Hello,

We equip police forces, and we need a small electric multirotor drone for searches, crash scenes and crowd overviews. One officer takes it from the boot of a patrol car and flies it within a minute. We expect to order 2,000 a year.

It has to lie in the boot ready to fly, so the space it takes with its propellers turning may be at most 850 mm wide, 700 mm long and 350 mm high. Take-off mass, payload included, must stay below 4 kg.

It carries our own 0.8 kg sensor units and should fly for 15 minutes with one. Each unit has four M3 holes on 45 x 12 mm in its top face and hangs up to 130 mm below that face. It is up to 110 mm long and 80 mm wide, centred on the holes. It draws up to 1.5 A at 14.8 V and takes two servo signals, all through one four-pole JST SM plug. It needs a free view forward and down.

We fly over people's heads, so one failed motor must not bring the aircraft down. It should hold its position hands-off and come home if the link is lost. The pilot needs a live forward picture, with a tilt that can be set by hand, and flight data out to about 1 km in open country. From the ground he must see at once which end is the nose.

Landings are rough: allow for 3 g with the payload on. We fly in dry weather up to 40 °C, and the aircraft may stand in the sun all day. Our workshop must be able to change a motor with hand tools and no soldering.

We aim to pay about €1,500 each, with battery and without the sensor unit. Processes and suppliers are up to you.

Regards,
Fleet equipment purchasing

## Design

**Eight rotors in a car boot**

The motor failure rule comes first. A plain quadcopter cannot balance on three rotors, so I need more than four. With 279 mm (11 inch) propellers, a flat ring of six takes 837 x 762 mm even if the discs touch, and a flat ring of eight about 950 mm. Both are too big for 850 x 700 mm. Two rows of three would fit, but the middle pair would turn right over the body. So I put two counter-rotating rotors on each of four corners, one above and one below the arm. The lower rotor works in the upper one's wash and loses some efficiency. I accept that.

The rotor axes stand at x = ±160 and y = ±240 mm. Front and rear discs pass 41 mm apart, and the swept plan is 599 x 759 mm. In a 320 mm square the discs would reach over the body's corners. At 480 mm across they clear them by about 62 mm.

**Thrust, current and minutes**

I aim for 2.58 kg empty, so 3.38 kg or 33 N laden: 4.1 N a rotor. Bought 2216 motors of 800 rpm/V give 0.012 N m per ampere, so 0.18 N m at their rated 15 A and 0.24 N m at 20 A. With an 11 x 4.7 propeller I count on 8,000 rpm and 25 N a pair at the peak. The pack's 100 A cannot feed all eight at that level, and its XT90 plug bears only 90 A in bursts, so the autopilot holds the current to 80 A. Less 3 A for payload and electronics, that leaves each motor 77/(8 x 0.7) = 13.8 A at 70% duty. All eight then lift 69 N together, over twice the laden weight.

Hover then needs 4.1/12.5 x 0.24 = 0.08 N m at about 4,600 rpm. That is 38 W at each shaft and 300 W for eight. With losses, electronics and payload I allow 530 W, or 36 A at 14.8 V. Fifteen minutes take 9 Ah, so I buy a four-cell 10 Ah pack of 800 g. A second pack would bring take-off mass to 4.18 kg, over the limit.

The pack hangs under the body with its centre 42 mm behind the middle, and the payload sits 100 mm ahead of it. Counting these two alone, the centre of mass lies 13 mm aft when empty and 14 mm forward when laden. The front corners then carry 9% more, or 9.0 N each. If one front motor stops, its partner needs 9.0/12.5 x 20 = 14.4 A, only 4% inside its rating, on an estimated thrust.

**A frame from the circuit board line**

Eight motors and eight controllers take much of the price, so the frame must be cheap. A moulded shell needs large tools for only 2,000 a year, and carbon plate costs more for a mass saving I don't need. Body plates, deck, motor plates and legs are therefore 1.6 mm glass-epoxy, drilled and routed like the circuit boards, with no tooling. Every outline is flat, and bought spacers give the depth.

The arms are 19 mm square 6063-T6 tube with 1.2 mm walls, clamped between the body plates by two M3 bolts each. A rotor pair lifts 25 N at 217 mm from the outer bolt: 5.4 N m. With the bolt holes taken out, the section modulus is 413 mm³, so the stress is 13 MPa. There are no sleeves inside, so the bolts through the tube take only 0.4 N m; more would dent it. One drilling suits all four arms. They are sawn, milled from two faces and anodised, the front pair blue and the rear pair black, to show the pilot the nose.

Dark blue can pass for black against a bright sky, so a bought white strobe lamp of 10 g is glued under each front arm as well. It sits 32 mm inboard of the lower blade tips, so no blade turns straight below it. It has its own cell and switch, and needs no outlet on the boards.

The payload's 24 N at 3 g falls on the bottom plate between the arm bolts and the nose spacers, a 77 mm span. As a simple strip it sees 465 N mm over 30 mm³, or 15 MPa. A 2 mm pad lowers the payload's seat clear of the cable ties.

**Legs that dodge the lower discs**

A straight leg under its own bolts would stand at the lower blade tips. Moving the whole leg inboard would narrow the stance. So each leg is a pair of plates with a knee: it passes the tips with about 22 mm to spare, then comes back outward to the foot. The payload seat stands 152 mm above the ground.

**Propellers and their seats**

I mould the propellers in glass-filled nylon, four of each hand. A turned 6061 adapter carries each one on an M5 stud with a serrated seat, under a washer and a lock nut. It is centred on the 3 mm shaft and held to the bell by four M2 screws. The motor's two 3 x 8 x 4 mm bearings carry the rotor directly, with no gearing.

**Keeping the compass away from 36 A**

The main leads run 9 mm apart in the body. At deck height, 50 mm above, such a pair gives roughly 26 µT, about half the earth's field. At 140 mm it gives about 3 µT. So compass and satellite receiver sit on a mast of 5 mm aluminium rod. Grub screws in flats and uneven screw patterns let them face only forward.

The autopilot lies on foam pads on the top plate, under the deck. Its case and the GPS case are moulded in ASA, which stands the sun.

**Where the wires go**

The 19 mm gap between the body plates takes the controllers: two in the nose, two in the tail and a stack of two, 16 mm high, at each side. Motor leads enter the arm's underside and plug into extensions, which leave at the root and plug into the controller. A power module with an XT90 inlet measures the pack's current, and AWG10 leads take it to a distribution board. The payload has a socket in the nose, with a 2 A fuse and two pulses from the autopilot. Flight data go by a bought 433 MHz radio, and the picture by a 5.8 GHz transmitter in the tail, each with its own upright whip.

**Putting it together**

Arms are built complete with motors, legs and, in front, lamps, and the two power boards are soldered to their leads on the bench. The loom goes on the bottom plate, the arms are laid in, and the top plate closes over them. The deck posts are the nuts of the four inner arm bolts. Autopilot, radios, deck with mast, propellers and pack follow.

To change a motor, the workshop unplugs its extensions at the controller and draws the plugs out at the arm's grommet. Then it undoes the tip bolts and the screws of the tip spacer.

**Check against the brief**

- Size: met, 759 x 599 x 312 mm of 850 x 700 x 350 mm.
- In the air within a minute: nothing to unfold or fit, but the pack must be plugged in, both lamps switched on and the safety button held, and the satellite fix takes time; to be tested.
- Take-off mass: met by the budget, 3.38 kg of 4 kg.
- Payload: met. The bolt pattern, plug and supply fit, there are 152 mm below the seat for 130, and 10 mm remain between the longest unit and the pack. Nothing stands ahead of the unit or below it.
- 15 minutes: not shown. On paper 10% of the charge is left, which is thin, and climb, wind and a worn pack aren't counted; to be tested. If it falls short, it takes a larger pack, for which 0.62 kg remain; beyond about 0.2 kg it also takes stronger motors, as one left alone at a front corner would then need over 15 A.
- One motor out: 14.4 A against 15 A is too close to call. A rotor must be measured alone, and stronger motors chosen if it needs more; then to be tested in flight.
- 3 g landing: low stresses, 15 MPa in the bottom plate and, with all 100 N on one foot, 5.9 N m over 233 mm³ or 25 MPa in a leg; to be drop-tested.
- Position hold, return, picture and 1 km reach: the aircraft's side is fitted, the pilot's ground equipment is not part of this design and must still be chosen; to be tested.
- Nose visible: the arm colours show it close by, and the lamps under the front arms must show it against a bright sky; their strength by day is to be tested at a distance. Their cells must be kept charged, and a lamp that is left off shows nothing. Low and far off, the white pair looks the same from ahead and from behind, so there the need is not yet met. It still takes red lamps under the rear arms, and a screen on each lamp that hides the white ones from behind and the red ones from ahead.
- Motor change without soldering: met, its leads only plug in.
- Camera tilt by hand: open, as two cross-head screws clamp it. Thumb screws, or a grip that a hand can overcome, must be settled.
- 40 °C and a day in the sun: to be tested, the pack and the lamps' cells included. I estimate the 5.3 V converter at 148 °C, of 150 allowed, in 45 °C air at its full 2.25 A. The autopilot board itself should draw far less, but 2 K is no margin: the draw must be added up, or the converter given more copper.
- Price: not costed, so €1,500 is unproven until the parts are priced. Frame sheets without tools, one arm drilling and standard motors serve it.

Weak spots, of which I accept only the last, as the brief asks for dry weather:

- The main rail has no fuse, because a blown fuse means a crash; a dead short is unguarded and can set the pack alight. A main fuse alone could also open on one shorted controller, and drop an aircraft that seven motors should still carry. So a fuse for each controller and a slower one at the pack must be worked out, and the buyer asked about any fire risk left.
- The XT90 carries up to 80 A, well over the 45 A that it is rated for at length. A limit at the pack's 100 A would pass even its 90 A burst rating. How long it bears 80 A is to be tested, and the time above 45 A limited to suit, or a larger plug fitted. The limit is a setting in the autopilot, and nobody should fly the aircraft before it is in.
- All propeller nuts are right-handed, so the four motors that turn clockwise, seen from their own bells, rely on nylon inserts and the serrated seats. Those four need left-hand studs and nuts.
- The motors are open, so this is no aircraft for rain.

design.py (build123d, millimetres) builds the pieces and their assembly, and ends with product, the parts list, where each made piece names the folder of its shop programs. Its other words: bodies: what moves as one, the first standing still; joins: how the copies of a body hold; joints: a tree, each at 0 in the pose drawn; flexible: thin and springy; order: each copy with the way it comes from, and how far; show: about six seconds of the product at work; in_place: wound, tied or threaded where it sits; yearly: how many are made in a year; spec: the ratings, loads, sizes and flows of such a product; drives: what moves each axis; tools: tool points with their payload; balances: it walks, flies, swims or balances; harnesses: wires and cables with their ends, holds and runs, cut to length. Part 1 of 2:

FILE: design.py
"""Coaxial eight-rotor aircraft: a plate body, four tube arms and a motor above and below each tip."""
import math

from build123d import *


ON_BASE = (Align.CENTER, Align.CENTER, Align.MIN)
HANGING = (Align.CENTER, Align.CENTER, Align.MAX)
M3_HOLE, M2_HOLE = 3.2, 2.2
NUT_H = 2.4
DRAFT = 1.5

# Layout: x forward, y left. Along an arm, sizes run inboard from the rotor axis.
ROTOR_X, ROTOR_Y, ARM_Z = 160, 240, 165
ARM_ANGLE = 63
CORNERS = {"front right": (1, -1), "front left": (1, 1), "rear left": (-1, 1), "rear right": (-1, -1)}
BLADE_ANGLES = [15, 0, 25, 0, 20, 25, 20, 20]  # upper, then lower rotor of each corner

# Arms
TUBE = 19
TUBE_WALL = 1.2
TUBE_R = 0.5
ARM_TIP, ARM_ROOT = 15.5, 251
ARM_ROOT_R = 0.8  # the controllers' supply leads bend round the root's upright edges
TIP_BOLT, LEAD_HOLE, LEG_AT = 21, 42, 140
TIP_BOLT_PITCH = 9  # two bolts side by side hold each pair of motor plates
OUTER_BOLT, SIDE_HOLE, INNER_BOLT = 217, 231, 245
HEAD_POCKET = 6.2  # takes a motor screw's head, which keys the motor plate
GROMMET_D, GROMMET_BORE, GROMMET_LIP_D, GROMMET_LIP = 13, 11, 15, 1
NOSE_LAMP, NOSE_LAMP_AT = (26, 16, 10), 185  # under each front arm, between the lower blade tips and the body

# Body plates; outlines are corners (x, y, radius) of the left half
SHEET = 1.6
FLOOR_Z = ARM_Z - TUBE / 2
BELLY_Z = FLOOR_Z - SHEET
CEILING_Z = ARM_Z + TUBE / 2
TOP_Z = CEILING_Z + SHEET
BODY_OUTLINE = [(146, 40, 8), (92, 40, 25), (72, 56, 8), (-72, 56, 8), (-92, 40, 25), (-140, 40, 25), (-166, 25, 6)]
END_POSTS = [(139, 32), (139, -32), (-159, 20), (-159, -20)]
GIMBAL_X, GIMBAL_PITCH = 100, (45, 12)  # payload holes under the nose
GIMBAL_PAD = (56, 20, 2)  # the payload's seat, which stands proud of the cable ties
NOSE_VENTS, NOSE_VENT = [(x, side * 23) for x in (82, 119, 130) for side in (1, -1)], (16, 7)
TIE_SLOT = (6, 2.2)
# x, y, length, width: over the pulse socket, the payload's nuts, the power module's two sockets and the transmitter's
TOP_WINDOWS = [(0, 0, 22, 22), (99, 0, 58, 20), (-102, -5, 26, 9), (-147, 0, 9, 16)]
PLUG_WINDOW = (11.5, 23)
CABLE_TIES = [(x, -31) for x in (84, 30, -30, -110)]  # bridges for the video cable
TIE_BRIDGE = 6
SPACER_D, SPACER_THREAD = 5, 7

# Motor plates
MOTOR_PLATE_R, TIP_POST = 19, 18.5
MOTOR_PLATE_ENDS = [(TIP_POST, 5.5), (-TIP_BOLT, 9.5)]  # x, radius

# Legs: (outward, up, radius) from the middle between their two bolts
LEG_OUTLINE = [(32, 8, 5), (-32, 8, 5), (-32, -12, 30), (-48, -57, 25), (11, -ARM_Z, 3), (28, -ARM_Z, 3),
               (-24, -52, 25), (-11, -16, 20), (32, -8, 5)]
LEG_BOLT_PITCH = 50
LEG_SPACERS = [(-32 + 24.5 * k, -56 - 50 * k) for k in range(3)]
LEG_SLOTS = [((-26, -30), 28, 70), ((0, -2), 26, 0)]  # centre, length, angle
LEG_SLOT_W = 4.5

# Motors: 2216 outrunner, four M3 on a 19 mm circle
MOTOR_D, MOTOR_H = 28, 29.5
MOTOR_PCD, BELL_PCD = 19, 11
MOTOR_BASE_H, BELL_Z, BELL_WALL, BELL_CAP = 4.5, 5, 1, 3
STATOR_D, STATOR_H, STATOR_Z, STATOR_BORE = 22, 16, 7.5, 10
TEETH, TOOTH_W, POLES, MAGNET_T, AIR_GAP = 12, 1.6, 14, 1.5, 0.5
SHAFT_D, BEARING_D, BEARING_H, BEARING_Z = 3, 8, 4, (2, 20.5)
SHAFT_PILOT = 2
LEAD_ANGLE, LEAD_Z = 225, 2.5
MOTOR_Z = TUBE / 2 + SHEET

# Propeller adapters: M5 stud
ADAPTER_D, ADAPTER_H = 17, 8
STUD_D, STUD_H, STUD_PLAIN, STUD_POINT = 5, 14, 5, 1.2
PILOT_DEPTH, PILOT_DRILL, PILOT_DRILLED = 3, 2.8, 3.6
CBORE_D, CBORE_DEPTH = 4.1, 3
SERRATIONS, SERRATION_DEPTH, SERRATION_FROM = (-14, 0, 14), 0.3, 5.5  # angles within each quarter
EDGE, LEAD_IN = 0.5, 0.3

# Propellers 11 x 4.7 inch; stations are (radius, chord, thickness)
PROP_PITCH = 119
HUB_D, HUB_H, HUB_BORE = 14, 6.5, 5.1
BLADE = [(4, 9, 4), (16, 13, 3.6), (30, 20, 3), (45, 26, 2.6), (60, 30, 2.3), (75, 32, 2.1), (90, 31, 1.9),
         (104, 28, 1.8), (117, 23, 1.6), (127, 18, 1.5), (134, 13, 1.4), (139.5, 6, 1.2)]
ROOT_TWIST = 1  # degrees a millimetre, up to the pitch angle
BLADE_Z, CAMBER = 6.8, 0.04
TRAILING_EDGE = 0.9  # thick enough to fill
PROP_Z = MOTOR_H + ADAPTER_H

# Deck
DECK_OUTLINE = [(58, 30, 8), (-54, 30, 10), (-93, 14, 12)]
DECK_SLOTS, DECK_SLOT = [-28, -4, 20], (36, 5)
POST_H, POST_AF = 35, 5.5  # each post is the nut of a long bolt, and seats on the top plate
DECK_Z = TOP_Z + POST_H
BUTTON_AT, BUTTON_HOLE = (33, -15), 7.2
BUZZER_D, BUZZER_H = 23, 5.5

# Mast
MAST_X, MAST_Z = -69, DECK_Z + SHEET
ROD_D, ROD_L, ROD_BORE = 5, 80, 5.1
FLAT_W, FLAT_AT = 4, 1.7  # the grub screws stand in two flats, so far from the axis, which set the compass forward
GRUB_D, FOOT_GRUB_L, HEAD_GRUB_L = 3, 5, 3
FOOT_D, FOOT_T, FOOT_H, FOOT_CONE = 36, 3, 21, (14, 9)
FOOT_PCD, FOOT_FLOOR, FOOT_GRUB_Z, FOOT_NECK = 30, 4, 7, 10
HEAD_D, HEAD_T, HEAD_H, COLLAR_D = 20, 2.5, 11, 9
HEAD_PCD, HEAD_SOCKET, HEAD_GRUB_Z = 14.5, 8, 4
FOOT_ANGLES, GPS_ANGLES = (40, 130, 230, 320), (20, 160, 270)  # uneven, so that foot, tray, board and cap fit one way only
HEAD_ANGLES = (35, 145, 270)  # uneven too; the screws' heads stand clear of the GPS receiver under the board
HEAD_Z = MAST_Z + FOOT_FLOOR + ROD_L - HEAD_SOCKET

# Moulded cases
WALL = 1.4
PILOT_D, SHANK_HOLE, HEAD_WELL_D = 1.8, 2.4, 4.6  # for 2.2 tapping screws
BOSS_D, WELL_BOSS_D, ROOT_R = 4.6, 6.8, 0.5
BOARD_T = 1.6

# GPS
GPS_D, GPS_BASE_D, GPS_H, GPS_SPLIT, GPS_CROWN_R = 55, 54, 12.5, 5.2, 5
GPS_Z = HEAD_Z + HEAD_H
GPS_BOARD_D, GPS_BOARD_T, GPS_BOARD_Z = 51.6, 1, 4.7
GPS_SCREW_R, GPS_WELL = 20.5, 2.5
PATCH, PATCH_H = 25, 4
FEED_AT, FEED_D, FEED_L, FEED_HOLE = (0, 1.5), 0.8, 2, 1  # the patch's pin
GPS_LAMP, GPS_LAMP_D = (-8, -13), 3
ARROW, ARROW_DEPTH = [(19, 0), (5, 5), (5, -5)], 0.3  # the compass's forward mark
GPS_PORT = (0, 16, 6)  # x, y, poles of a Hirose DF13 socket

# Autopilot
CASE_L, CASE_W, CASE_H, CASE_R, CASE_SPLIT = 82, 50, 16, 6, 10.4
DAMPER, DAMPER_H, DAMPER_PITCH = 14, 6, (60, 32)
CASE_Z = TOP_Z + DAMPER_H
PILOT_BOARD, PILOT_BOARD_Z = (78.6, 46.6, 4.3), 9.6  # length, width, corner
CASE_SCREW_PITCH, CASE_WELL, CASE_PILOT_DEPTH = (67, 37), 2, 6.5
PORTS = {"power": (-22, -17, 6), "buzzer": (-9.5, -17, 2), "serial": (3, -17, 6), "button": (16.5, -17, 3),
         "compass": (-23, 17, 4), "gps": (-9.5, 17, 6), "radio": (5.5, 17, 6), "payload": (20.5, 17, 6)}  # Hirose DF13
RAIL_NOTCH, USB_NOTCH, CARD_NOTCH = (31, 7, 0), (12, 6.6, 2.6), (19.5, 6.6, 1.2)  # width, depth in the tray and in the lid
CARD_TONGUE = 17  # carries the push-push microSD socket out to the case's face, so that the card stands 0.9 proud
RAIL_Y, RC_Y, USB_X = 4.6, -10.6, 8
LAMP_X, LAMP_D = -8, 5

# Power boards
BOARD_SPACER_D, BOARD_SPACER_H = 6, 5
BOARD_Z = FLOOR_Z + BOARD_SPACER_H
PDB_L, PDB_W, PDB_CHAMFER, PDB_PITCH = 56, 52, 6, (24, 18)
MODULE_X, MODULE_L, MODULE_W = -106, 70, 19.2
MODULE_HOLES, XT90_X = [(-31, 0), (22, 0)], -21
XT90, XT90_PITCH, XT90_HOLE = (10, 21, 16), 10.9, 4  # Amass XT90 for boards
MODULE_PORTS = {"autopilot": (-1, -5.2, 6), "video": (12, -5.2, 2)}  # Hirose DF13
MODULE_OUT_X, PDB_IN_X, MAIN_PITCH = 30.5, -22, 9
END_PADS, SIDE_PADS, SIDE_PAD_ANGLE, PAD_PITCH = (23, 14.5), (13, 19), 20, 3.4
MAIN_HOLES = [(MAIN_PITCH / 2, 3.4), (-MAIN_PITCH / 2, 3.4)]  # (across, drill) of plus and minus
ESC_HOLES = [(PAD_PITCH, 1.8), (0, 0.8), (-PAD_PITCH, 1.8)]  # plus, pulse and minus

# Speed controllers
ESC_L, ESC_W, ESC_H, ESC_R, SLEEVE = 42, 24, 8, 2.5, 0.4
SLEEVE_MOUTH = (21, 5.4)
END_ESC, SIDE_ESC = (94, 23), (6, 41)
BULLET_PITCH, BULLET_Z = 6, 4.5
END_TIE_X = 101  # a foam tape there lifts the tail controllers clear of the rear strap
SIDE_TIE_X, TIE_W, TIE_T, TIE_BITE = -3.5, 3.6, 1, 0.2

# Battery
PACK_L, PACK_W, PACK_H, PACK_R = 154, 60, 42, 4
PACK_X = -42
STRAPS, STRAP_W, STRAP_T = [-78, -24, 17], 25, 1.2
PAD, PAD_SQUEEZE = (28, 8, 6), 2  # each strap pulls the pack this far into its two pads
PADS = [(x, side * 21) for x in STRAPS for side in (1, -1)]
PACK_Z = BELLY_Z - PAD[2] + PAD_SQUEEZE - PACK_H
STRAP_SLOTS, STRAP_SLOT = (14.5, 27), (28, 2.5)
BALANCE_AT, BALANCE_TILT = (-172, 0, 129), 25

# Radios and video
TAPE, TAPE_T, PAD_R = 16, 1.5, 1
SMA_D, SMA_PITCH, SMA_L, SMA_GRIP = 6.35, 0.706, 5, 4  # SMA, 1/4-36 UNS
RADIO, RADIO_AT = (56, 27, 13), (-22, 41)
RECEIVER, RECEIVER_AT = (40, 17, 7), (8, -46)
AERIAL_X, AERIAL_D, AERIAL_L = -8, 1.2, 31  # the receiver's quarter-wave wire
VTX, VTX_AT, SENDER_R = (20, 28, 9), (-153, 0), 2
FINS, FIN_T, FIN_H = (-2.6, 2.6, 4.9, 7.2, 9.5), 1, 5  # the transmitter's heat sink; its tie lies between the first two
OUTLET, OUTLET_X, OUTLET_R = (16, 14.5, 8.5), 137, 1  # the payload's JST SM socket, four poles
RADIO_PORT_X, VTX_PORT_X = -22, -6
WHIP_D, WHIP_H, WHIP_ELBOW, WHIP_BASE_D, WHIP_HEEL = 8, 106, 16, 9.4, 7
CAMERA_L, CAMERA_W, CAMERA_X, CAMERA_Z, CAMERA_TILT = 14, 22, 140, 196, 4
LENS = [(0, 9), (3, 9), (7, 6), (14, 6), (16, 7.3), (22, 7.3), (22, 6), (21, 5.5)]  # (forward, radius); M12 x 0.5 lens
BRACKET_T, BRACKET_W, BRACKET_R, BRACKET_PITCH = 1, 11, 1, 10
BRACKET_WINDOW = (8.5, 8, 5)  # height of its middle, length, width

# Electrics
PACK_VOLTS, HOVER_AMPS = 14.8, 36  # with the payload
MOTOR_AMPS, MOTOR_PEAK_AMPS, TORQUE_PER_AMP = 15, 20, 0.012
PULSES = [f"PWM{k}" for k in range(1, 9)]
RAIL_PINS = [net for pulse in PULSES for net in (pulse, "GND")]
PORT_REFS = {name: f"J{k}" for k, name in enumerate(PORTS, 1)}
PINOUTS = {"power": ["+5V_MAIN", "+5V_MAIN", "CURRENT", "VOLTAGE", "GND", "GND"], "buzzer": ["+5V_GPS", "BUZZER"],
           "button": ["BUTTON_FEED", "BUTTON_LAMP", "SAFETY"], "compass": ["+5V_GPS", "SCL", "SDA", "GND"],
           "gps": ["+5V_GPS", "GPS_TX", "GPS_RX", None, None, "GND"], "mast": ["+5V_GPS", "GPS_TX", "GPS_RX", "SCL", "SDA", "GND"],
           "receiver": ["PPM", "+5V_RC", "GND"], "payload": ["AUX1", "AUX2", "AUX3", "AUX4", None, "GND"],
           **{name: ["+5V_RADIO", f"{name.upper()}_TX", f"{name.upper()}_RX", None, None, "GND"] for name in ("serial", "radio")}}


def polar(radius, angle):
    return radius * math.cos(math.radians(angle)), radius * math.sin(math.radians(angle))


def ring(radius, count, start=0):
    return [polar(radius, start + 360 * k / count) for k in range(count)]


def four(x, y):
    return [(sx * x, sy * y) for sx, sy in CORNERS.values()]


def grid(pitch):
    return four(pitch[0] / 2, pitch[1] / 2)


def on_arms(inboard):
    """The four plan points that lie so far inboard of the rotor axes."""
    dx, dy = polar(inboard, ARM_ANGLE)
    return four(ROTOR_X - dx, ROTOR_Y - dy)


def both_halves(corners):
    return corners + [(x, -y, r) for x, y, r in reversed(corners)]


def rounded_outline(corners, plane=Plane.XY):
    """A face through corners (x, y, radius)."""
    with BuildSketch(plane) as outline:
        Polygon(*[(x, y) for x, y, _ in corners], align=None)
        for x, y, radius in corners:
            if radius:
                fillet(outline.vertices().sort_by_distance((x, y, 0))[0], radius)
    return outline.sketch


def turned(points):
    """A half section through points (radius, z), to revolve about Z."""
    with BuildSketch(Plane.XZ) as section:
        Polygon(*points, align=None)
    return section.sketch


def port_windows(ports, z):
    with BuildSketch(Plane.XY.offset(z)) as windows:
        for x, y, poles in ports:
            with Locations((x, y)):
                RectangleRounded(1.25 * poles + 5.4, 6.4, 0.5)
    return windows.sketch


def discs(spots, d, z):
    with BuildSketch(Plane.XY.offset(z)) as rounds:
        with Locations(*spots):
            Circle(d / 2)
    return rounds.sketch


def boss_roots(edges, spots, z):
    """The edges at which bosses on these spots meet a floor or roof at z."""
    return [edge for edge in edges for spot in spots
            if all(abs(p.Z - z) < 0.1 and PILOT_D < math.dist((p.X, p.Y), spot) < WELL_BOSS_D / 2 + 0.1 for p in (edge @ 0, edge @ 0.5, edge @ 1))]


FRAME_HOLES = on_arms(OUTER_BOLT) + on_arms(INNER_BOLT) + END_POSTS
BOARD_HOLES = grid(PDB_PITCH) + [(MODULE_X + x, y) for x, y in MODULE_HOLES]
BRACKET_HOLES = [(CAMERA_X, side * BRACKET_PITCH / 2) for side in (1, -1)]
MOTOR_SCREWS = [(side * MOTOR_PCD / 2, 0) for side in (1, -1)]
TIP_BOLTS = [(-TIP_BOLT, side * TIP_BOLT_PITCH / 2) for side in (1, -1)]
LEG_BOLTS = [(side * LEG_BOLT_PITCH / 2, 0) for side in (1, -1)]
BELL_HOLES = ring(BELL_PCD / 2, 4)
FOOT_HOLES = [polar(FOOT_PCD / 2, angle) for angle in FOOT_ANGLES]
HEAD_HOLES = [polar(HEAD_PCD / 2, angle) for angle in HEAD_ANGLES]
GPS_SCREWS = [polar(GPS_SCREW_R, angle) for angle in GPS_ANGLES]
ROD_FLATS = [FOOT_GRUB_Z - FOOT_FLOOR, ROD_L - HEAD_SOCKET + HEAD_GRUB_Z]
END_TIES, SIDE_TIES = four(END_TIE_X, END_ESC[1]), [(SIDE_TIE_X, side * SIDE_ESC[1]) for side in (-1, 1)]
CASE_SCREWS = grid(CASE_SCREW_PITCH)
SERRATION_ANGLES = [45 + 90 * quarter + angle for quarter in range(4) for angle in SERRATIONS]


# Frame

def make_arm():
    with BuildPart() as arm:
        with BuildSketch(Plane.YZ.offset(-ARM_ROOT)):
            RectangleRounded(TUBE, TUBE, TUBE_R)
            RectangleRounded(TUBE - 2 * TUBE_WALL, TUBE - 2 * TUBE_WALL, TUBE_R, mode=Mode.SUBTRACT)
        extrude(amount=ARM_ROOT + ARM_TIP)
        plan = both_halves([(ARM_TIP, TUBE / 2, 0), (-ARM_ROOT, TUBE / 2, ARM_ROOT_R)])
        extrude(rounded_outline(plan), amount=TUBE, both=True, mode=Mode.INTERSECT)
        with Locations(*TIP_BOLTS, (-OUTER_BOLT, 0), (-INNER_BOLT, 0)):
            Hole(M3_HOLE / 2)
        with Locations(*MOTOR_SCREWS):
            Hole(HEAD_POCKET / 2)
        extrude(discs([(-LEAD_HOLE, 0)], GROMMET_D, 0), amount=-TUBE, mode=Mode.SUBTRACT)
        with BuildSketch(Plane.XZ):
            with Locations(*[(x - LEG_AT, 0) for x, _ in LEG_BOLTS]):
                Circle(M3_HOLE / 2)
            with Locations((-SIDE_HOLE, 0)):
                Circle(GROMMET_D / 2)
        extrude(amount=TUBE, both=True, mode=Mode.SUBTRACT)
    return arm.part


def make_bottom_plate():
    with BuildPart() as plate:
        extrude(rounded_outline(both_halves(BODY_OUTLINE)), amount=SHEET)
        with Locations(*FRAME_HOLES, *BOARD_HOLES, *[(GIMBAL_X + x, y) for x, y in grid(GIMBAL_PITCH)]):
            Hole(M3_HOLE / 2)
        with BuildSketch():
            with Locations(*[(x, side * y) for x in STRAPS for y in STRAP_SLOTS for side in (1, -1)]):
                SlotOverall(*STRAP_SLOT)
            for spots, width in ((END_TIES + SIDE_TIES, ESC_W), ([VTX_AT], VTX[1]), ([(OUTLET_X, 0)], OUTLET[1])):
                with Locations(*spots):
                    with GridLocations(0, width + TIE_T, 1, 2):
                        SlotOverall(*TIE_SLOT)
            with Locations(*NOSE_VENTS):
                SlotOverall(*NOSE_VENT, rotation=90)
            with Locations((MODULE_X + XT90_X, 0)):
                RectangleRounded(*PLUG_WINDOW, 2)
        extrude(amount=SHEET, mode=Mode.SUBTRACT)
    return plate.part


def make_payload_pad():
    length, width, thickness = GIMBAL_PAD
    with BuildPart() as pad:
        with BuildSketch():
            RectangleRounded(length, width, 3)
        extrude(amount=thickness)
        with GridLocations(*GIMBAL_PITCH, 2, 2):
            Hole(M3_HOLE / 2)
    return pad.part


def make_top_plate():
    with BuildPart() as plate:
        extrude(rounded_outline(both_halves(BODY_OUTLINE)), amount=SHEET)
        with Locations(*FRAME_HOLES, *BRACKET_HOLES):
            Hole(M3_HOLE / 2)
        with BuildSketch():
            for x, y, length, width in TOP_WINDOWS:
                with Locations((x, y)):
                    RectangleRounded(length, width, 4)
            with Locations(*CABLE_TIES):
                with GridLocations(0, TIE_BRIDGE, 1, 2):
                    SlotOverall(*TIE_SLOT)
        extrude(amount=SHEET, mode=Mode.SUBTRACT)
    return plate.part


def make_deck():
    with BuildPart() as deck:
        extrude(rounded_outline(both_halves(DECK_OUTLINE)), amount=SHEET)
        with Locations(*on_arms(INNER_BOLT), *[(MAST_X + x, y) for x, y in FOOT_HOLES]):
            Hole(M3_HOLE / 2)
        with Locations(BUTTON_AT):
            Hole(BUTTON_HOLE / 2)
        with BuildSketch():
            with Locations(*[(x, 0) for x in DECK_SLOTS]):
                SlotOverall(*DECK_SLOT, rotation=90)
        extrude(amount=SHEET, mode=Mode.SUBTRACT)
    return deck.part


def make_motor_plate():
    with BuildPart() as plate:
        with BuildSketch():
            Circle(MOTOR_PLATE_R)
            for x, radius in MOTOR_PLATE_ENDS:
                tangent = math.degrees(math.acos((MOTOR_PLATE_R - radius) / x))
                (ax, ay), (bx, by) = polar(MOTOR_PLATE_R, tangent), polar(radius, tangent)
                flanks = [(ax, -ay), (x + bx, -by), (x + bx, by), (ax, ay)]
                Polygon(*(flanks if x > 0 else flanks[::-1]), align=None)
                with Locations((x, 0)):
                    Circle(radius)
        extrude(amount=SHEET)
        with Locations(*MOTOR_SCREWS, (TIP_POST, 0), *TIP_BOLTS):
            Hole(M3_HOLE / 2)
        Hole(BEARING_D / 2)
    return plate.part


def make_leg_plate():
    with BuildPart() as leg:
        extrude(rounded_outline(LEG_OUTLINE), amount=SHEET)
        with Locations(*LEG_BOLTS, *LEG_SPACERS):
            Hole(M3_HOLE / 2)
        with BuildSketch():
            for centre, length, angle in LEG_SLOTS:
                with Locations(centre):
                    SlotOverall(length, LEG_SLOT_W, rotation=angle)
        extrude(amount=SHEET, mode=Mode.SUBTRACT)
    return leg.part


def make_camera_bracket():
    pivot = CAMERA_Z - TOP_Z
    inner, outer, top = CAMERA_W / 2, CAMERA_W / 2 + BRACKET_T, pivot + BRACKET_W / 2
    side = [(outer, 0, BRACKET_R + BRACKET_T), (outer, top, 0), (inner, top, 0), (inner, BRACKET_T, BRACKET_R)]
    window_z, window_l, window_w = BRACKET_WINDOW
    with BuildPart() as bracket:
        extrude(rounded_outline(side + [(-y, z, r) for y, z, r in reversed(side)], Plane.YZ), amount=BRACKET_W / 2, both=True)
        with BuildSketch(Plane.XZ):
            SlotCenterToCenter(2 * pivot, BRACKET_W, rotation=90)
            with Locations((0, pivot)):
                Circle(M2_HOLE / 2, mode=Mode.SUBTRACT)
            with Locations((0, window_z)):
                SlotOverall(window_l, window_w, rotation=90, mode=Mode.SUBTRACT)
        extrude(amount=CAMERA_W, both=True, mode=Mode.INTERSECT)
        with GridLocations(0, BRACKET_PITCH, 1, 2):
            Hole(M3_HOLE / 2)
    return bracket.part


# Rotors

def make_prop_adapter():
    r, stud, tip = ADAPTER_D / 2, STUD_D / 2, ADAPTER_H + STUD_H
    with BuildPart() as adapter:
        revolve(turned([(0, 0), (r - EDGE, 0), (r, EDGE), (r, ADAPTER_H - EDGE), (r - EDGE, ADAPTER_H), (stud, ADAPTER_H),
                        (stud, tip - STUD_POINT), (stud - STUD_POINT, tip), (0, tip)]), Axis.Z)
        Cylinder(PILOT_DRILL / 2, PILOT_DRILLED, align=ON_BASE, mode=Mode.SUBTRACT)
        with Locations(Plane.YX):
            CounterSinkHole(SHAFT_D / 2, SHAFT_D / 2 + LEAD_IN, PILOT_DEPTH, 90)
        with Locations(*[(x, y, ADAPTER_H) for x, y in BELL_HOLES]):
            CounterBoreHole(M2_HOLE / 2, CBORE_D / 2, CBORE_DEPTH)
        for angle in SERRATION_ANGLES:
            with BuildSketch(Plane.YZ.rotated((0, 0, angle)).offset(SERRATION_FROM)):
                Polygon((0, ADAPTER_H - SERRATION_DEPTH), (SERRATION_DEPTH, ADAPTER_H), (-SERRATION_DEPTH, ADAPTER_H), align=None)
            extrude(amount=r, mode=Mode.SUBTRACT)
    return adapter.part


def blade_point(station, along, lift, hand):
    """A point of a blade section: along runs from the leading edge (0) to the trailing edge (1), lift from the camber line."""
    radius, chord, _ = station
    angle = min(math.atan(PROP_PITCH / (2 * math.pi * radius)), math.radians(ROOT_TWIST * radius))
    middle = BLADE_Z - (BLADE_Z - HUB_H / 2) * math.exp(-(radius / (2 * HUB_D)) ** 2)
    ahead = (0.45 - along) * chord
    camber = 4 * CAMBER * chord * along * (1 - along)
    return Vector(radius, hand * ahead * math.cos(angle), middle + (0.5 - along) * chord * math.sin(angle) + camber + lift)


def blade_section(station, hand):
    """An aerofoil with a round nose and a land at its trailing edge."""
    def half(along):
        return 1.3 * (station[2] - TRAILING_EDGE) * math.sqrt(along) * (1 - along) + TRAILING_EDGE / 2 * math.tanh(12 * math.sqrt(along))

    steps = [k / 7 for k in range(-7, 8)]
    points = [blade_point(station, s * s, math.copysign(half(s * s), s), hand) for s in steps]
    return Face(Wire([Edge.make_spline(points, parameters=steps), Edge.make_line(points[-1], points[0])]))


def make_propeller(hand=1):
    """hand 1 lifts when it turns anticlockwise seen from above, -1 is its mirror image."""
    lean = HUB_H / 2 * math.tan(math.radians(DRAFT))
    with BuildPart() as blade:
        loft([blade_section(station, hand) for station in BLADE])
    with BuildPart() as propeller:
        revolve(turned([(HUB_BORE / 2, 0), (HUB_D / 2 - lean, 0), (HUB_D / 2, HUB_H / 2), (HUB_D / 2 - lean, HUB_H),
                        (HUB_BORE / 2, HUB_H)]), Axis.Z)
        with PolarLocations(0, 2):
            add(blade.part)
    return propeller.part


def make_anticlockwise_propeller():
    return make_propeller(1)


def make_clockwise_propeller():
    return make_propeller(-1)


# Mast and GPS

def make_mast_foot():
    r, (wide, narrow), bore = FOOT_D / 2, FOOT_CONE, ROD_BORE / 2
    with BuildPart() as foot:
        revolve(turned([(0, 0), (r, 0), (r, FOOT_T - EDGE), (r - EDGE, FOOT_T), (wide / 2, FOOT_T), (wide / 2, FOOT_NECK),
                        (narrow / 2, FOOT_H), (bore + EDGE, FOOT_H), (bore, FOOT_H - EDGE), (bore, FOOT_FLOOR), (0, FOOT_FLOOR)]), Axis.Z)
        with Locations(*FOOT_HOLES):
            Hole(M3_HOLE / 2)
        with BuildSketch(Plane.YZ):
            with Locations((0, FOOT_GRUB_Z)):
                Circle(GRUB_D / 2)
        extrude(amount=-r, mode=Mode.SUBTRACT)
    return foot.part


def make_mast_rod():
    with BuildPart() as rod:
        Cylinder(ROD_D / 2, ROD_L, align=ON_BASE)
        with BuildSketch(Plane.YZ.offset(-FLAT_AT)):
            with Locations(*[(0, z) for z in ROD_FLATS]):
                Rectangle(ROD_D, FLAT_W)
        extrude(amount=-ROD_D, mode=Mode.SUBTRACT)
    return rod.part


def make_mast_head():
    r, collar, bore = HEAD_D / 2, COLLAR_D / 2, ROD_BORE / 2
    with BuildPart() as head:
        revolve(turned([(bore + EDGE, 0), (collar - EDGE, 0), (collar, EDGE), (collar, HEAD_H - HEAD_T), (r - EDGE, HEAD_H - HEAD_T),
                        (r, HEAD_H - HEAD_T + EDGE), (r, HEAD_H), (0, HEAD_H), (0, HEAD_SOCKET), (bore, HEAD_SOCKET), (bore, EDGE)]), Axis.Z)
        with Locations(*HEAD_HOLES):
            Hole(2 / 2)
        with BuildSketch(Plane.YZ):
            with Locations((0, HEAD_GRUB_Z)):
                Circle(GRUB_D / 2)
        extrude(amount=-r, mode=Mode.SUBTRACT)
    return head.part


def gps_tray_skin():
    with BuildPart() as skin:
        revolve(rounded_outline([(0, 0, 0), (GPS_BASE_D / 2, 0, 2), (GPS_D / 2, GPS_SPLIT, 0), (0, GPS_SPLIT, 0)], Plane.XZ), Axis.Z)
        extrude(discs(GPS_SCREWS, HEAD_WELL_D, 0), amount=GPS_WELL, taper=DRAFT, mode=Mode.SUBTRACT)
    return skin.part


def make_gps_tray():
    room = [(0, WALL, 0), (GPS_BASE_D / 2 - WALL, WALL, 0.7), (GPS_D / 2 - WALL, GPS_SPLIT, 0), (0, GPS_SPLIT, 0)]
    with BuildPart() as hollow:
        revolve(rounded_outline(room, Plane.XZ), Axis.Z)
        extrude(discs(GPS_SCREWS, WELL_BOSS_D, WALL), amount=GPS_BOARD_Z - WALL, taper=DRAFT, mode=Mode.SUBTRACT)
        fillet(boss_roots(hollow.edges(), GPS_SCREWS, WALL), ROOT_R)
    with BuildPart() as tray:
        add(gps_tray_skin())
        add(hollow.part, mode=Mode.SUBTRACT)
        with Locations(*GPS_SCREWS, *HEAD_HOLES):
            Hole(SHANK_HOLE / 2)
        with Locations(GPS_LAMP):
            Hole(GPS_LAMP_D / 2)
        extrude(port_windows([GPS_PORT], 0), amount=WALL, mode=Mode.SUBTRACT)
    return tray.part


def gps_dome(inset=0):
    r, top = GPS_D / 2 - inset, GPS_H - inset
    with BuildPart() as dome:
        revolve(rounded_outline([(0, GPS_SPLIT, 0), (r, GPS_SPLIT, 0), (GPS_BASE_D / 2 - inset, top, GPS_CROWN_R - inset), (0, top, 0)], Plane.XZ), Axis.Z)
    return dome.part


def gps_cap_skin():
    with BuildPart() as skin:
        add(gps_dome())
        with BuildSketch(Plane.XY.offset(GPS_H)):
            Polygon(*ARROW, align=None)
        extrude(amount=-ARROW_DEPTH, taper=20, mode=Mode.SUBTRACT)
    return skin.part


def make_gps_cap():
    roof, board_top = GPS_H - WALL, GPS_BOARD_Z + GPS_BOARD_T
    with BuildPart() as cap:
        add(gps_cap_skin())
        add(gps_dome(WALL), mode=Mode.SUBTRACT)
        extrude(discs(GPS_SCREWS, BOSS_D, roof + WALL / 2), amount=board_top - roof - WALL / 2, taper=DRAFT)
        fillet(boss_roots(cap.edges(), GPS_SCREWS, roof), ROOT_R)
        extrude(discs(GPS_SCREWS, PILOT_D, board_top), amount=roof - board_top, taper=DRAFT / 2, mode=Mode.SUBTRACT)
    return cap.part


def make_gps_board():
    with BuildPart() as board:
        Cylinder(GPS_BOARD_D / 2, GPS_BOARD_T, align=ON_BASE)
        with Locations(*GPS_SCREWS):
            Hole(SHANK_HOLE / 2)
        with Locations(FEED_AT):
            Hole(FEED_HOLE / 2)
    return board.part


def make_patch_antenna():
    with BuildPart() as patch:
        add(make_pad(PATCH, PATCH, PATCH_H))
        with Locations(FEED_AT):
            Cylinder(FEED_D / 2, FEED_L, align=HANGING)
    return patch.part


# Autopilot and power boards

def case_block(height, inset=0):
    """The case from its seam up (or down) by height, with draft and a round edge."""
    with BuildPart() as block:
        with BuildSketch(Plane.XY.offset(CASE_SPLIT)):
            RectangleRounded(CASE_L - 2 * inset, CASE_W - 2 * inset, CASE_R - inset)
        extrude(amount=height - math.copysign(inset, height), taper=DRAFT)
        fillet(block.edges().group_by(Axis.Z)[-1 if height > 0 else 0], 1.5 * WALL - inset)
    return block.part


def case_notches(side):
    """What the servo rail, the card and a Micro-B plug's grip need of the lid (side 1) or the tray (-1)."""
    with BuildPart() as notches:
        for wall, at, (width, *depths) in ((Plane.YZ.offset(-CASE_L / 2), 0, RAIL_NOTCH), (Plane.YZ.offset(CASE_L / 2), 0, CARD_NOTCH),
                                           (Plane.XZ.offset(CASE_W / 2), USB_X, USB_NOTCH)):
            if depth := depths[side > 0]:
                with BuildSketch(wall):
                    with Locations((at, CASE_SPLIT + side * depth / 2)):
                        Trapezoid(width, depth, 90 - 2 * DRAFT, rotation=90 - 90 * side)
                extrude(amount=2 * WALL, both=True)
    return notches.part


def autopilot_tray_skin():
    return case_block(-CASE_SPLIT)


def make_autopilot_tray():
    with BuildPart() as tray:
        add(autopilot_tray_skin())
        add(case_block(-CASE_SPLIT, WALL), mode=Mode.SUBTRACT)
        extrude(discs(CASE_SCREWS, BOSS_D + 0.4, WALL), amount=PILOT_BOARD_Z - WALL, taper=DRAFT)
        fillet(boss_roots(tray.edges(), CASE_SCREWS, WALL), ROOT_R)
        extrude(discs(CASE_SCREWS, PILOT_D, PILOT_BOARD_Z), amount=-CASE_PILOT_DEPTH, taper=DRAFT / 2, mode=Mode.SUBTRACT)
        add(case_notches(-1), mode=Mode.SUBTRACT)
    return tray.part


def autopilot_lid_skin():
    with BuildPart() as skin:
        add(case_block(CASE_H - CASE_SPLIT))
        extrude(discs(CASE_SCREWS, HEAD_WELL_D, CASE_H), amount=-CASE_WELL, taper=DRAFT, mode=Mode.SUBTRACT)
    return skin.part


def make_autopilot_lid():
    roof = CASE_H - WALL
    with BuildPart() as hollow:
        add(case_block(CASE_H - CASE_SPLIT, WALL))
        extrude(discs(CASE_SCREWS, WELL_BOSS_D, roof), amount=PILOT_BOARD_Z + BOARD_T - roof, taper=DRAFT, mode=Mode.SUBTRACT)
        fillet(boss_roots(hollow.edges(), CASE_SCREWS, roof), ROOT_R)
    with BuildPart() as lid:
        add(autopilot_lid_skin())
        add(hollow.part, mode=Mode.SUBTRACT)
        with Locations(*CASE_SCREWS):
            Hole(SHANK_HOLE / 2)
        with Locations((LAMP_X, 0)):
            Hole(LAMP_D / 2)
        extrude(port_windows(PORTS.values(), roof), amount=WALL, mode=Mode.SUBTRACT)
        add(case_notches(1), mode=Mode.SUBTRACT)
    return lid.part


def make_autopilot_board():
    with BuildPart() as board:
        with BuildSketch() as outline:
            RectangleRounded(*PILOT_BOARD)
            Rectangle(CASE_L / 2, CARD_TONGUE, align=(Align.MIN, Align.CENTER))
            fillet(outline.vertices().filter_by_position(Axis.Y, -CARD_TONGUE / 2, CARD_TONGUE / 2), 0.8)
        extrude(amount=BOARD_T)
        with Locations(*CASE_SCREWS):
            Hole(SHANK_HOLE / 2)
    return board.part


def make_distribution_board():
    with BuildPart() as board:
        Box(PDB_L, PDB_W, BOARD_T, align=ON_BASE)
        chamfer(board.edges().filter_by(Axis.Z), PDB_CHAMFER)
        with GridLocations(*PDB_PITCH, 2, 2):
            Hole(M3_HOLE / 2)
        for across, drill in MAIN_HOLES:
            with Locations((PDB_IN_X, across)):
                Hole(drill / 2)
        for across, drill in ESC_HOLES:
            with Locations(*[Pos(x, y) * Rot(0, 0, angle) * Pos(0, across) for x, y, angle in ESC_PADS]):
                Hole(drill / 2)
    return board.part


def make_power_module():
    with BuildPart() as board:
        Box(MODULE_L, MODULE_W, BOARD_T, align=ON_BASE)
        fillet(board.edges().filter_by(Axis.Z), 2)
        with Locations(*MODULE_HOLES):
            Hole(M3_HOLE / 2)
        with Locations((XT90_X, XT90_PITCH / 2), (XT90_X, -XT90_PITCH / 2)):
            Hole(XT90_HOLE / 2)
        for across, drill in MAIN_HOLES:
            with Locations((MODULE_OUT_X, across)):
                Hole(drill / 2)
    return board.part


# The bought motor, part by part; z = 0 is its mounting face

def make_motor_base():
    tube_top = BEARING_Z[1] + BEARING_H
    with BuildPart() as base:
        Cylinder(MOTOR_D / 2, MOTOR_BASE_H, align=ON_BASE)
        chamfer(base.edges().group_by(Axis.Z)[0], 1)
        Cylinder(STATOR_BORE / 2, tube_top, align=ON_BASE)
        Hole(BEARING_D / 2 - 1)
        Cylinder(BEARING_D / 2, BEARING_Z[0] + BEARING_H, align=ON_BASE, mode=Mode.SUBTRACT)
        extrude(discs([(0, 0)], BEARING_D, tube_top), amount=-BEARING_H, mode=Mode.SUBTRACT)
        with PolarLocations(MOTOR_PCD / 2, 4):
            Hole(3 / 2)
        with Locations(*[polar(MOTOR_PCD / 2, LEAD_ANGLE + turn) for turn in (90, 180, 270)]):
            Hole(5.5 / 2)
    return base.part


def make_motor_stator():
    with BuildPart() as stator:
        with BuildSketch(Plane.XY.offset(STATOR_Z)):
            Circle(STATOR_D / 2)
            Circle(STATOR_D / 2 - 0.8, mode=Mode.SUBTRACT)
            with PolarLocations(STATOR_D / 2, TEETH, 180 / TEETH):
                Rectangle(3, 1.4, mode=Mode.SUBTRACT)
            with PolarLocations(8, TEETH):
                Rectangle(5, TOOTH_W)
            Circle(STATOR_BORE / 2 + 1.3)
            Circle(STATOR_BORE / 2, mode=Mode.SUBTRACT)
        extrude(amount=STATOR_H)
    return stator.part


def make_motor_winding():
    with BuildPart() as coil:
        with BuildSketch(Plane.YZ.offset(6.8)):
            with Locations((0, STATOR_Z + STATOR_H / 2)):
                Rectangle(TOOTH_W + 1.8, STATOR_H + 3.6)
                Rectangle(TOOTH_W, STATOR_H, mode=Mode.SUBTRACT)
        extrude(amount=3.1)
    with BuildPart() as winding:
        with PolarLocations(0, TEETH):
            add(coil.part)
        with BuildSketch(Plane.XY.offset(STATOR_Z - 2.4)):  # the links from coil to coil
            Circle(8.8)
            Circle(7.6, mode=Mode.SUBTRACT)
        extrude(amount=1)
    return winding.part


def make_motor_bell():
    r, roof, hub = MOTOR_D / 2, MOTOR_H - BELL_CAP, BEARING_Z[1] + BEARING_H + 0.1
    with BuildPart() as bell:
        revolve(turned([(r - BELL_WALL, BELL_Z), (r, BELL_Z), (r, MOTOR_H - 2), (r - 3, MOTOR_H), (SHAFT_D / 2, MOTOR_H),
                        (SHAFT_D / 2, hub), (2.2, hub), (4, roof), (r - BELL_WALL, roof)]), Axis.Z)
        extrude(discs(BELL_HOLES, 2, roof), amount=BELL_CAP, mode=Mode.SUBTRACT)
        extrude(discs(ring(10.6, 8, 22.5), 4, roof), amount=BELL_CAP, mode=Mode.SUBTRACT)
    return bell.part


def make_motor_magnets():
    inner = STATOR_D / 2 + AIR_GAP
    with BuildPart() as magnets:
        with BuildSketch(Plane.XY.offset(STATOR_Z)):
            Circle(inner + MAGNET_T)
            Circle(inner, mode=Mode.SUBTRACT)
        extrude(amount=STATOR_H + 1)  # the last millimetre is their spacing comb
        with BuildSketch(Plane.XY.offset(STATOR_Z)):
            with PolarLocations(inner, POLES, 5):
                Rectangle(4 * MAGNET_T, 1)
        extrude(amount=STATOR_H, mode=Mode.SUBTRACT)
    return magnets.part


def make_motor_shaft():
    r, clip, top = SHAFT_D / 2, BEARING_Z[0] - 0.1, MOTOR_H + SHAFT_PILOT
    with BuildPart() as shaft:  # with its DIN 6799 clip under the base bearing
        revolve(turned([(0, 0.4), (r, 0.4), (r, clip - 0.6), (3, clip - 0.6), (3, clip), (r, clip), (r, MOTOR_H),
                        (r - 0.02, MOTOR_H), (r - 0.02, top - 0.3), (r - 0.3, top), (0, top)]), Axis.Z)
    return shaft.part


# Other bought units

def make_controller_board():
    board_z = SLEEVE + 1
    with BuildPart() as esc:
        with Locations((0, 0, board_z)):
            Box(ESC_L - 2, ESC_W - 2, 1.2, align=ON_BASE)
        with Locations((5, 0, board_z)):
            with GridLocations(8, 6.5, 2, 3):  # three half bridges
                Box(6, 5, 1, align=HANGING)
        with Locations((0, 0, board_z + 1.2)):  # processor
            Box(7, 7, 1.2, align=ON_BASE)
        with BuildSketch(Plane.YZ.offset(-ESC_L / 2)):  # input capacitors and the boot of the leads
            with Locations((7.5, 5), (-7.5, 5)):
                Circle(2.5)
            with Locations((0, ESC_H / 2)):
                Rectangle(9, 3.2)
        extrude(amount=11)
        with BuildSketch(Plane.YZ.offset(ESC_L / 2)):  # 3.5 mm bullet sockets
            with Locations(*[(k * BULLET_PITCH, BULLET_Z) for k in (-1, 0, 1)]):
                Circle(2.2)
                Circle(3.5 / 2, mode=Mode.SUBTRACT)
        extrude(amount=-8)
    return esc.part


def make_controller_sleeve():
    with BuildPart() as sleeve:
        with BuildSketch(Plane.YZ):
            with Locations((0, ESC_H / 2)):
                RectangleRounded(ESC_W, ESC_H, ESC_R)
        extrude(amount=ESC_L / 2, both=True)
        with BuildSketch(Plane.YZ):
            with Locations((0, ESC_H / 2)):
                RectangleRounded(ESC_W - 2 * SLEEVE, ESC_H - 2 * SLEEVE, ESC_R - SLEEVE)
        extrude(amount=ESC_L / 2 - 1, both=True, mode=Mode.SUBTRACT)
        with BuildSketch(Plane.YZ):  # its mouths shrink in over the board's ends
            with Locations((0, ESC_H - SLEEVE - SLEEVE_MOUTH[1] / 2)):
                RectangleRounded(*SLEEVE_MOUTH, ESC_R - SLEEVE)
        extrude(amount=ESC_L / 2, both=True, mode=Mode.SUBTRACT)
    return sleeve.part


def make_tie(width, height, corner):
    """A cable tie round a unit and the bottom plate, pulled into the unit's top."""
    top, bridge = height - TIE_BITE, (width + TIE_T - TIE_SLOT[1]) / 2

    def loop(out):
        side = [(bridge + out, -SHEET - out, out), (bridge + out, 0, 0), (width / 2 + out, 1.8, 0), (width / 2 + out, top + out, corner + out)]
        return rounded_outline(side + [(-y, z, r) for y, z, r in reversed(side)], Plane.YZ)

    with BuildPart() as tie:
        extrude(loop(TIE_T), amount=TIE_W / 2, both=True)
        extrude(loop(0), amount=TIE_W / 2, both=True, mode=Mode.SUBTRACT)
        with Locations((0, width / 2 + 2, 3)):
            Box(TIE_W + 2, 3.5, 4.5)
    return tie.part


def make_battery_socket():
    length, width, height = XT90
    with BuildPart() as socket:  # z = 0 is the board's underside
        Box(*XT90, align=HANGING)
        chamfer(socket.edges().filter_by(Axis.Z).group_by(Axis.Y)[0], 3)
        with BuildSketch(Plane.XY.offset(-height)) as mouth:
            Rectangle(length - 1.6, width - 1.6)
            chamfer(mouth.vertices().group_by(Axis.Y)[0], 2.5)
        extrude(amount=10, mode=Mode.SUBTRACT)
        pins = [(0, XT90_PITCH / 2), (0, -XT90_PITCH / 2)]
        extrude(discs(pins, 4.5, 0), amount=1 - height)
        extrude(discs(pins, XT90_HOLE - 0.2, 0), amount=BOARD_T + 1)
    return socket.part


def make_payload_socket():
    length, width, height = OUTLET
    with BuildPart() as socket:
        Box(*OUTLET, align=ON_BASE)
        fillet(socket.edges().filter_by(Axis.X), OUTLET_R)
        with Locations((0, 0, height)):  # its tie lies between the catch and a rib
            with GridLocations(TIE_W + 2, 0, 2, 1):
                Box(1.5, 5, 1.5, align=ON_BASE)
        with Locations((length / 2, 0, height / 2)):
            Box(12, width - 1.8, height - 1.8, mode=Mode.SUBTRACT)
    return socket.part


def make_battery():
    with BuildPart() as pack:
        Box(PACK_L, PACK_W, PACK_H, align=ON_BASE)
        fillet(pack.edges(), PACK_R)
    return pack.part


def make_strap():
    """Round the pack, up through the outer slots, down through the inner ones and across the pack's top.
    A new strap is hooked onto the end of the worn one and drawn through by it."""
    belly, floor = BELLY_Z - PACK_Z, FLOOR_Z - PACK_Z
    inner, outer = STRAP_SLOTS[0] + STRAP_SLOT[1] / 2, STRAP_SLOTS[1] - STRAP_SLOT[1] / 2

    def loop(out):
        side = [(PACK_W / 2 + out, -out, PACK_R + out), (PACK_W / 2 + out, PACK_H - 1 + out / 3, PACK_R + out), (outer + out, belly + out / 3, 0),
                (outer + out, floor + out, out / 2), (inner - out, floor + out, out / 2), (inner - out, PACK_H + out, 0)]
        return rounded_outline(side + [(-y, z, r) for y, z, r in reversed(side)], Plane.YZ)

    with BuildPart() as strap:
        extrude(loop(STRAP_T), amount=STRAP_W / 2, both=True)
        extrude(loop(0), amount=STRAP_W / 2, both=True, mode=Mode.SUBTRACT)
    return strap.part


def make_balance_plug():
    with BuildPart() as plug:  # JST XH, five poles
        Box(7.8, 14.8, 4.2, align=(Align.MAX, Align.CENTER, Align.CENTER))
        with Locations((-4.8, 4, 2.1), (-4.8, -4, 2.1)):
            Box(6, 1, 1.6)
        with Locations(*[(-7.8, 2.5 * k, 0) for k in range(-2, 3)]):
            Box(8, 1.2, 1.2, mode=Mode.SUBTRACT)
    return plug.part


def sender(size):
    """A radio's case with an SMA socket on its +x end."""
    with BuildPart() as case:
        Box(*size, align=ON_BASE)
        fillet(case.edges().filter_by(Axis.X), SENDER_R)
        with BuildSketch(Plane.YZ.offset(size[0] / 2)):
            with Locations((0, size[2] / 2)):
                Circle(SMA_D / 2)
        extrude(amount=SMA_L)
    return case.part


def make_radio():
    with BuildPart() as radio:
        add(sender(RADIO))
        with Locations((RADIO_PORT_X, 0, RADIO[2])):  # DF13, six poles
            Box(3.6, 9.6, 3, align=HANGING, mode=Mode.SUBTRACT)
    return radio.part


def make_video_transmitter():
    with BuildPart() as vtx:
        add(sender(VTX))
        with Locations((VTX_PORT_X, 0, VTX[2])):  # PicoBlade, five poles
            Box(3.6, 8, 3, align=HANGING, mode=Mode.SUBTRACT)
        with Locations(*[(x, 0, VTX[2]) for x in FINS]):
            Box(FIN_T, VTX[1] - 2 * SENDER_R, FIN_H, align=ON_BASE)
    return vtx.part


def make_receiver():
    length, width, height = RECEIVER
    with BuildPart() as receiver:
        Box(*RECEIVER, align=ON_BASE)
        fillet(receiver.edges().filter_by(Axis.X), 1.5)
        with Locations((-length / 2, 0, height / 2)):  # servo socket, 2.54 pitch
            Box(12, 8, 3, mode=Mode.SUBTRACT)
        with BuildSketch(Plane.XZ.offset(width / 2)):
            with Locations((AERIAL_X, height / 2)):
                Circle(AERIAL_D / 2)
        extrude(amount=AERIAL_L)
    return receiver.part


def make_lamp(d, h):
    with BuildPart() as lamp:
        Cylinder(d / 2, h, align=ON_BASE)
        fillet(lamp.edges().group_by(Axis.Z)[-1], d / 4)
    return lamp.part

def make_whip():
    with BuildPart() as whip:
        with Locations((WHIP_ELBOW, 0, -WHIP_HEEL)):
            Cone(WHIP_D / 2 + 0.3, WHIP_D / 2 - 0.2, WHIP_H + WHIP_HEEL, align=ON_BASE)
        fillet(whip.edges().filter_by(GeomType.CIRCLE), 2.5)
        with BuildSketch():  # the SMA plug tightens on the socket's end
            Polygon((0, SMA_D / 2), (SMA_GRIP, SMA_D / 2), (SMA_GRIP, 0), (WHIP_ELBOW, 0), (WHIP_ELBOW, 3.6), (10, 3.9),
                    (9, WHIP_BASE_D / 2), (0, WHIP_BASE_D / 2), align=None)
        revolve(axis=Axis.X)
    return whip.part


def make_camera():
    front = CAMERA_L / 2
    with BuildPart() as camera:
        Box(CAMERA_L, CAMERA_W, CAMERA_W)
        fillet(camera.edges().filter_by(Axis.X), 1.5)
        with BuildSketch():
            Polygon((front + LENS[-1][0] + 0.6, 0), *[(front + x, r) for x, r in reversed(LENS)], (front, 0), align=None)
        revolve(axis=Axis.X)
        with Locations(Plane.XZ.offset(CAMERA_W / 2), Plane.ZX.offset(CAMERA_W / 2)):
            Hole(2 / 2, 5)
    return camera.part


def make_button():
    with BuildPart() as button:  # M7 x 0.75 bush; z = 0 is the deck's underside
        Cylinder(10 / 2, 9, align=HANGING)
        Cylinder(7 / 2, 5.5, align=ON_BASE)
    return button.part


def make_buzzer():
    with BuildPart() as buzzer:
        Cylinder(BUZZER_D / 2, BUZZER_H, align=HANGING)
        chamfer(buzzer.edges().group_by(Axis.Z)[0], 1)
        with Locations((0, 0, -BUZZER_H)):
            Cylinder(1.5, 2, align=ON_BASE, mode=Mode.SUBTRACT)
    return buzzer.part


def make_nose_lamp():
    with BuildPart() as lamp:  # z = 0 is the arm's underside
        Box(*NOSE_LAMP, align=HANGING)
        fillet(lamp.edges().filter_by(Axis.Z), 3)
        fillet(lamp.edges().group_by(Axis.Z)[0], 2)
    return lamp.part


# Standard parts

def make_grommet():
    bore, waist, lip = GROMMET_BORE / 2, GROMMET_D / 2, GROMMET_LIP_D / 2
    with BuildPart() as grommet:
        revolve(turned([(bore, GROMMET_LIP), (lip - 0.5, GROMMET_LIP), (lip, 0), (waist, 0), (waist, -TUBE_WALL), (lip - 0.5, -TUBE_WALL),
                        (waist - 0.2, -TUBE_WALL - GROMMET_LIP), (bore, -TUBE_WALL - GROMMET_LIP)]), Axis.Z)
    return grommet.part


def make_sleeve(d, bore, h):
    with BuildPart() as sleeve:
        Cylinder(d / 2, h, align=ON_BASE)
        Hole(bore / 2)
    return sleeve.part


def make_pad(length, width, h):
    with BuildPart() as pad:
        with BuildSketch():
            RectangleRounded(length, width, PAD_R)
        extrude(amount=h)
    return pad.part


def make_damping_pad():
    return make_pad(DAMPER, DAMPER, DAMPER_H)


def make_battery_pad():
    return make_pad(*PAD)


def make_foam_tape():
    return make_pad(TAPE, TAPE, TAPE_T)


def make_nut(d, flats, h, collar=0):
    with BuildPart() as nut:
        with BuildSketch():
            RegularPolygon(flats / 2, 6, major_radius=False)
        extrude(amount=h)
        if collar:
            with Locations((0, 0, h)):
                Cone(0.47 * flats, 0.4 * flats, collar, align=ON_BASE)
        Hole(d / 2)
    return nut.part


def make_screw(d, length, head_d, head_h, key, crown=0.3):
    with BuildPart() as screw:
        Cylinder(head_d / 2, head_h, align=ON_BASE)
        fillet(screw.edges().group_by(Axis.Z)[-1], crown)
        Cylinder(d / 2, length, align=HANGING)
        with BuildSketch(Plane.XY.offset(head_h)):
            if key:
                RegularPolygon(key / 2, 6, major_radius=False)
            else:
                Rectangle(d, d / 4)
                Rectangle(d / 4, d)
        extrude(amount=-0.55 * head_h, mode=Mode.SUBTRACT)
    return screw.part


def make_grub_screw(d, length):
    with BuildPart() as screw:
        Cylinder(d / 2, length, align=HANGING)
        with BuildSketch():
            RegularPolygon(d / 4, 6, major_radius=False)
        extrude(amount=-0.4 * d, mode=Mode.SUBTRACT)
    return screw.part


# Places. An arm's frame has x outward and its origin on the rotor axis.
FLIP = Rot(180, 0, 0)
ARMS = [Pos(sx * ROTOR_X, sy * ROTOR_Y, ARM_Z) * Rot(0, 0, sy * (90 - sx * (90 - ARM_ANGLE))) for sx, sy in CORNERS.values()]
TIP_FACES = [arm * side * Pos(0, 0, TUBE / 2) for arm in ARMS for side in (Location(), FLIP)]
MOTORS = [face * Pos(0, 0, SHEET) * Rot(0, 0, -2 * LEAD_ANGLE * (k % 2)) for k, face in enumerate(TIP_FACES)]
ROTORS = [f"{corner} {level}" for corner in CORNERS for level in ("upper", "lower")]
ROTOR_CORNERS = [corner for corner in CORNERS.values() for _ in range(2)]
SPINS = [-sx * sy * level for sx, sy in CORNERS.values() for level in (1, -1)]
REVERSED = [sx * sy > 0 for sx, sy in ROTOR_CORNERS]  # these motors turn clockwise, seen from their own bells
PROPS = [Pos(x, y, ARM_Z + level * (MOTOR_Z + PROP_Z + HUB_H / 2) - HUB_H / 2) for x, y in four(ROTOR_X, ROTOR_Y) for level in (1, -1)]
PROPS = [place * Rot(0, 0, angle) for place, angle in zip(PROPS, BLADE_ANGLES)]
LEGS = [arm * Pos(-LEG_AT, 0, 0) * Rot(90, 0, 0) for arm in ARMS]
GROMMETS = [arm * Pos(-inboard, 0, 0) * Rot(turn, 0, 0) * Pos(0, 0, TUBE / 2)
            for arm in ARMS for inboard, turn in ((LEAD_HOLE, 180), (SIDE_HOLE, 90), (SIDE_HOLE, -90))]

# Stacks through two plates, each placed by its middle; the screw's head lies on the +z side
SPACERS = ([leg * Pos(x, y) for leg in LEGS for x, y in LEG_SPACERS] + [arm * Pos(TIP_POST, 0) for arm in ARMS]
           + [Pos(x, y, ARM_Z) for x, y in END_POSTS])
BOLTS = ([arm * Pos(x, y) for arm in ARMS for x, y in TIP_BOLTS]
         + [leg * Pos(x, y) * (Location() if sy > 0 else FLIP) for leg, (_, sy) in zip(LEGS, CORNERS.values()) for x, y in LEG_BOLTS]
         + [arm * Pos(-OUTER_BOLT, 0) * FLIP for arm in ARMS])
LONG_BOLTS = [arm * Pos(-INNER_BOLT, 0) * FLIP for arm in ARMS]
OUTSIDE = Pos(0, 0, MOTOR_Z)

# A controller's +x end carries its phase sockets. Each upper motor's leads leave the arm on its right side.
END_ESCS = [Pos(sx * END_ESC[0], sy * END_ESC[1], FLOOR_Z + TAPE_T) * Rot(0, 0, 90 - 90 * sx) for sx, sy in CORNERS.values()]
SIDE_ESCS = [Pos(-sx * SIDE_ESC[0], sy * SIDE_ESC[1], FLOOR_Z + ESC_H * (sx < 0)) * Rot(0, 0, 90 - 90 * sx) for sx, sy in CORNERS.values()]
IN_END_BAY = [spin < 0 for spin in SPINS]
ESCS = [(END_ESCS if at_end else SIDE_ESCS)[k // 2] for k, at_end in enumerate(IN_END_BAY)]
ESC_PADS = [(sx * END_PADS[0], sy * END_PADS[1], 90 - 90 * sx) if at_end
            else (-sx * SIDE_PADS[0], sy * SIDE_PADS[1], sy * (90 + sx * (90 - SIDE_PAD_ANGLE)))
            for (sx, sy), at_end in zip(ROTOR_CORNERS, IN_END_BAY)]  # x, y and the way the wires leave

MAST = Pos(MAST_X, 0, MAST_Z)
MAST_HEAD = Pos(MAST_X, 0, HEAD_Z)
GPS = Pos(MAST_X, 0, GPS_Z)
CASE = Pos(0, 0, CASE_Z)
RADIO_PLACE = Pos(*RADIO_AT, TOP_Z + TAPE_T)
RECEIVER_PLACE = Pos(*RECEIVER_AT, TOP_Z + TAPE_T)
VTX_PLACE = Pos(*VTX_AT, FLOOR_Z + TAPE_T) * Rot(0, 0, 180)
WHIPS = [place * Pos(size[0] / 2 + SMA_L - SMA_GRIP, 0, size[2] / 2) for place, size in ((RADIO_PLACE, RADIO), (VTX_PLACE, VTX))]
CAMERA = Pos(CAMERA_X, 0, CAMERA_Z) * Rot(0, CAMERA_TILT, 0)
CAMERA_SCREWS = [CAMERA * Rot(turn, 0, 0) * Pos(0, 0, CAMERA_W / 2 + BRACKET_T) for turn in (90, -90)]
TAPES = [(VTX_PLACE, "Video transmitter-1", "Bottom plate-1"), (Pos(MAST_X, 0, DECK_Z), "Buzzer-1", "Deck-1"),
         *[(RADIO_PLACE * Pos(x, 0), "Telemetry radio-1", "Top plate-1") for x in (-17, 17)],
         *[(RECEIVER_PLACE * Pos(x, 0), "Receiver-1", "Top plate-1") for x in (-10, 10)],
         *[(Pos(*END_TIES[k // 2], FLOOR_Z + TAPE_T), f"Controller sleeve-{k + 1}", "Bottom plate-1") for k in range(8) if IN_END_BAY[k]]]
BALANCE_PLUG = Pos(BALANCE_AT) * Rot(0, BALANCE_TILT, 0)

if __name__ == "__main__":
    arm, motor_plate, leg_plate, adapter = make_arm(), make_motor_plate(), make_leg_plate(), make_prop_adapter()
    anticlockwise, clockwise = make_anticlockwise_propeller(), make_clockwise_propeller()
    base, stator, winding = make_motor_base(), make_motor_stator(), make_motor_winding()
    bell, magnets, shaft = make_motor_bell(), make_motor_magnets(), make_motor_shaft()
    bearing = make_sleeve(BEARING_D, SHAFT_D, BEARING_H)
    esc_board, esc_sleeve = make_controller_board(), make_controller_sleeve()
    short_tie, long_tie = make_tie(ESC_W, TAPE_T + ESC_H, ESC_R), make_tie(ESC_W, 2 * ESC_H, ESC_R)
    damping_pad, battery_pad, tape = make_damping_pad(), make_battery_pad(), make_foam_tape()
    strap, whip, grommet, nose_lamp = make_strap(), make_whip(), make_grommet(), make_nose_lamp()
    spacer, post = make_sleeve(SPACER_D, 3, TUBE), make_nut(3, POST_AF, POST_H)
    board_spacer = make_sleeve(BOARD_SPACER_D, M3_HOLE, BOARD_SPACER_H)
    prop_washer = make_sleeve(10, 5.3, 1)
    nut, prop_nut = make_nut(3, 5.5, NUT_H), make_nut(5, 8, 3.2, 1.8)
    bolt, long_bolt = make_screw(3, 25, 5.5, 3, 2.5), make_screw(3, 30, 5.7, 1.65, 2, 1.4)
    motor_screw, spacer_screw, foot_screw = (make_screw(3, length, 5.7, 1.65, 2, 1.4) for length in (5, 6, 8))
    board_screw, deck_screw = make_screw(3, 12, 5.6, 2.4, 0, 1.2), make_screw(3, 8, 5.6, 2.4, 0, 1.2)
    adapter_screw, small_screw = make_screw(2, 8, 3.8, 2, 1.5), make_screw(2, 4, 4, 1.6, 0, 0.8)
    gps_screw, case_screw = make_screw(2.2, 8, 4.2, 1.8, 0, 0.7), make_screw(2.2, 9.5, 4.2, 1.8, 0, 0.7)

    assembly = Compound(children=[
        Pos(0, 0, BELLY_Z) * make_bottom_plate(),  # Bottom plate-1
        Pos(GIMBAL_X, 0, BELLY_Z - GIMBAL_PAD[2]) * make_payload_pad(),  # Payload pad-1
        Pos(0, 0, CEILING_Z) * make_top_plate(),  # Top plate-1
        Pos(0, 0, DECK_Z) * make_deck(),  # Deck-1
        *[place * arm for place in ARMS[:2]],  # Front arm
        *[place * arm for place in ARMS[2:]],  # Rear arm
        *[place * Pos(-NOSE_LAMP_AT, 0, -TUBE / 2) * nose_lamp for place in ARMS[:2]],  # Nose lamp
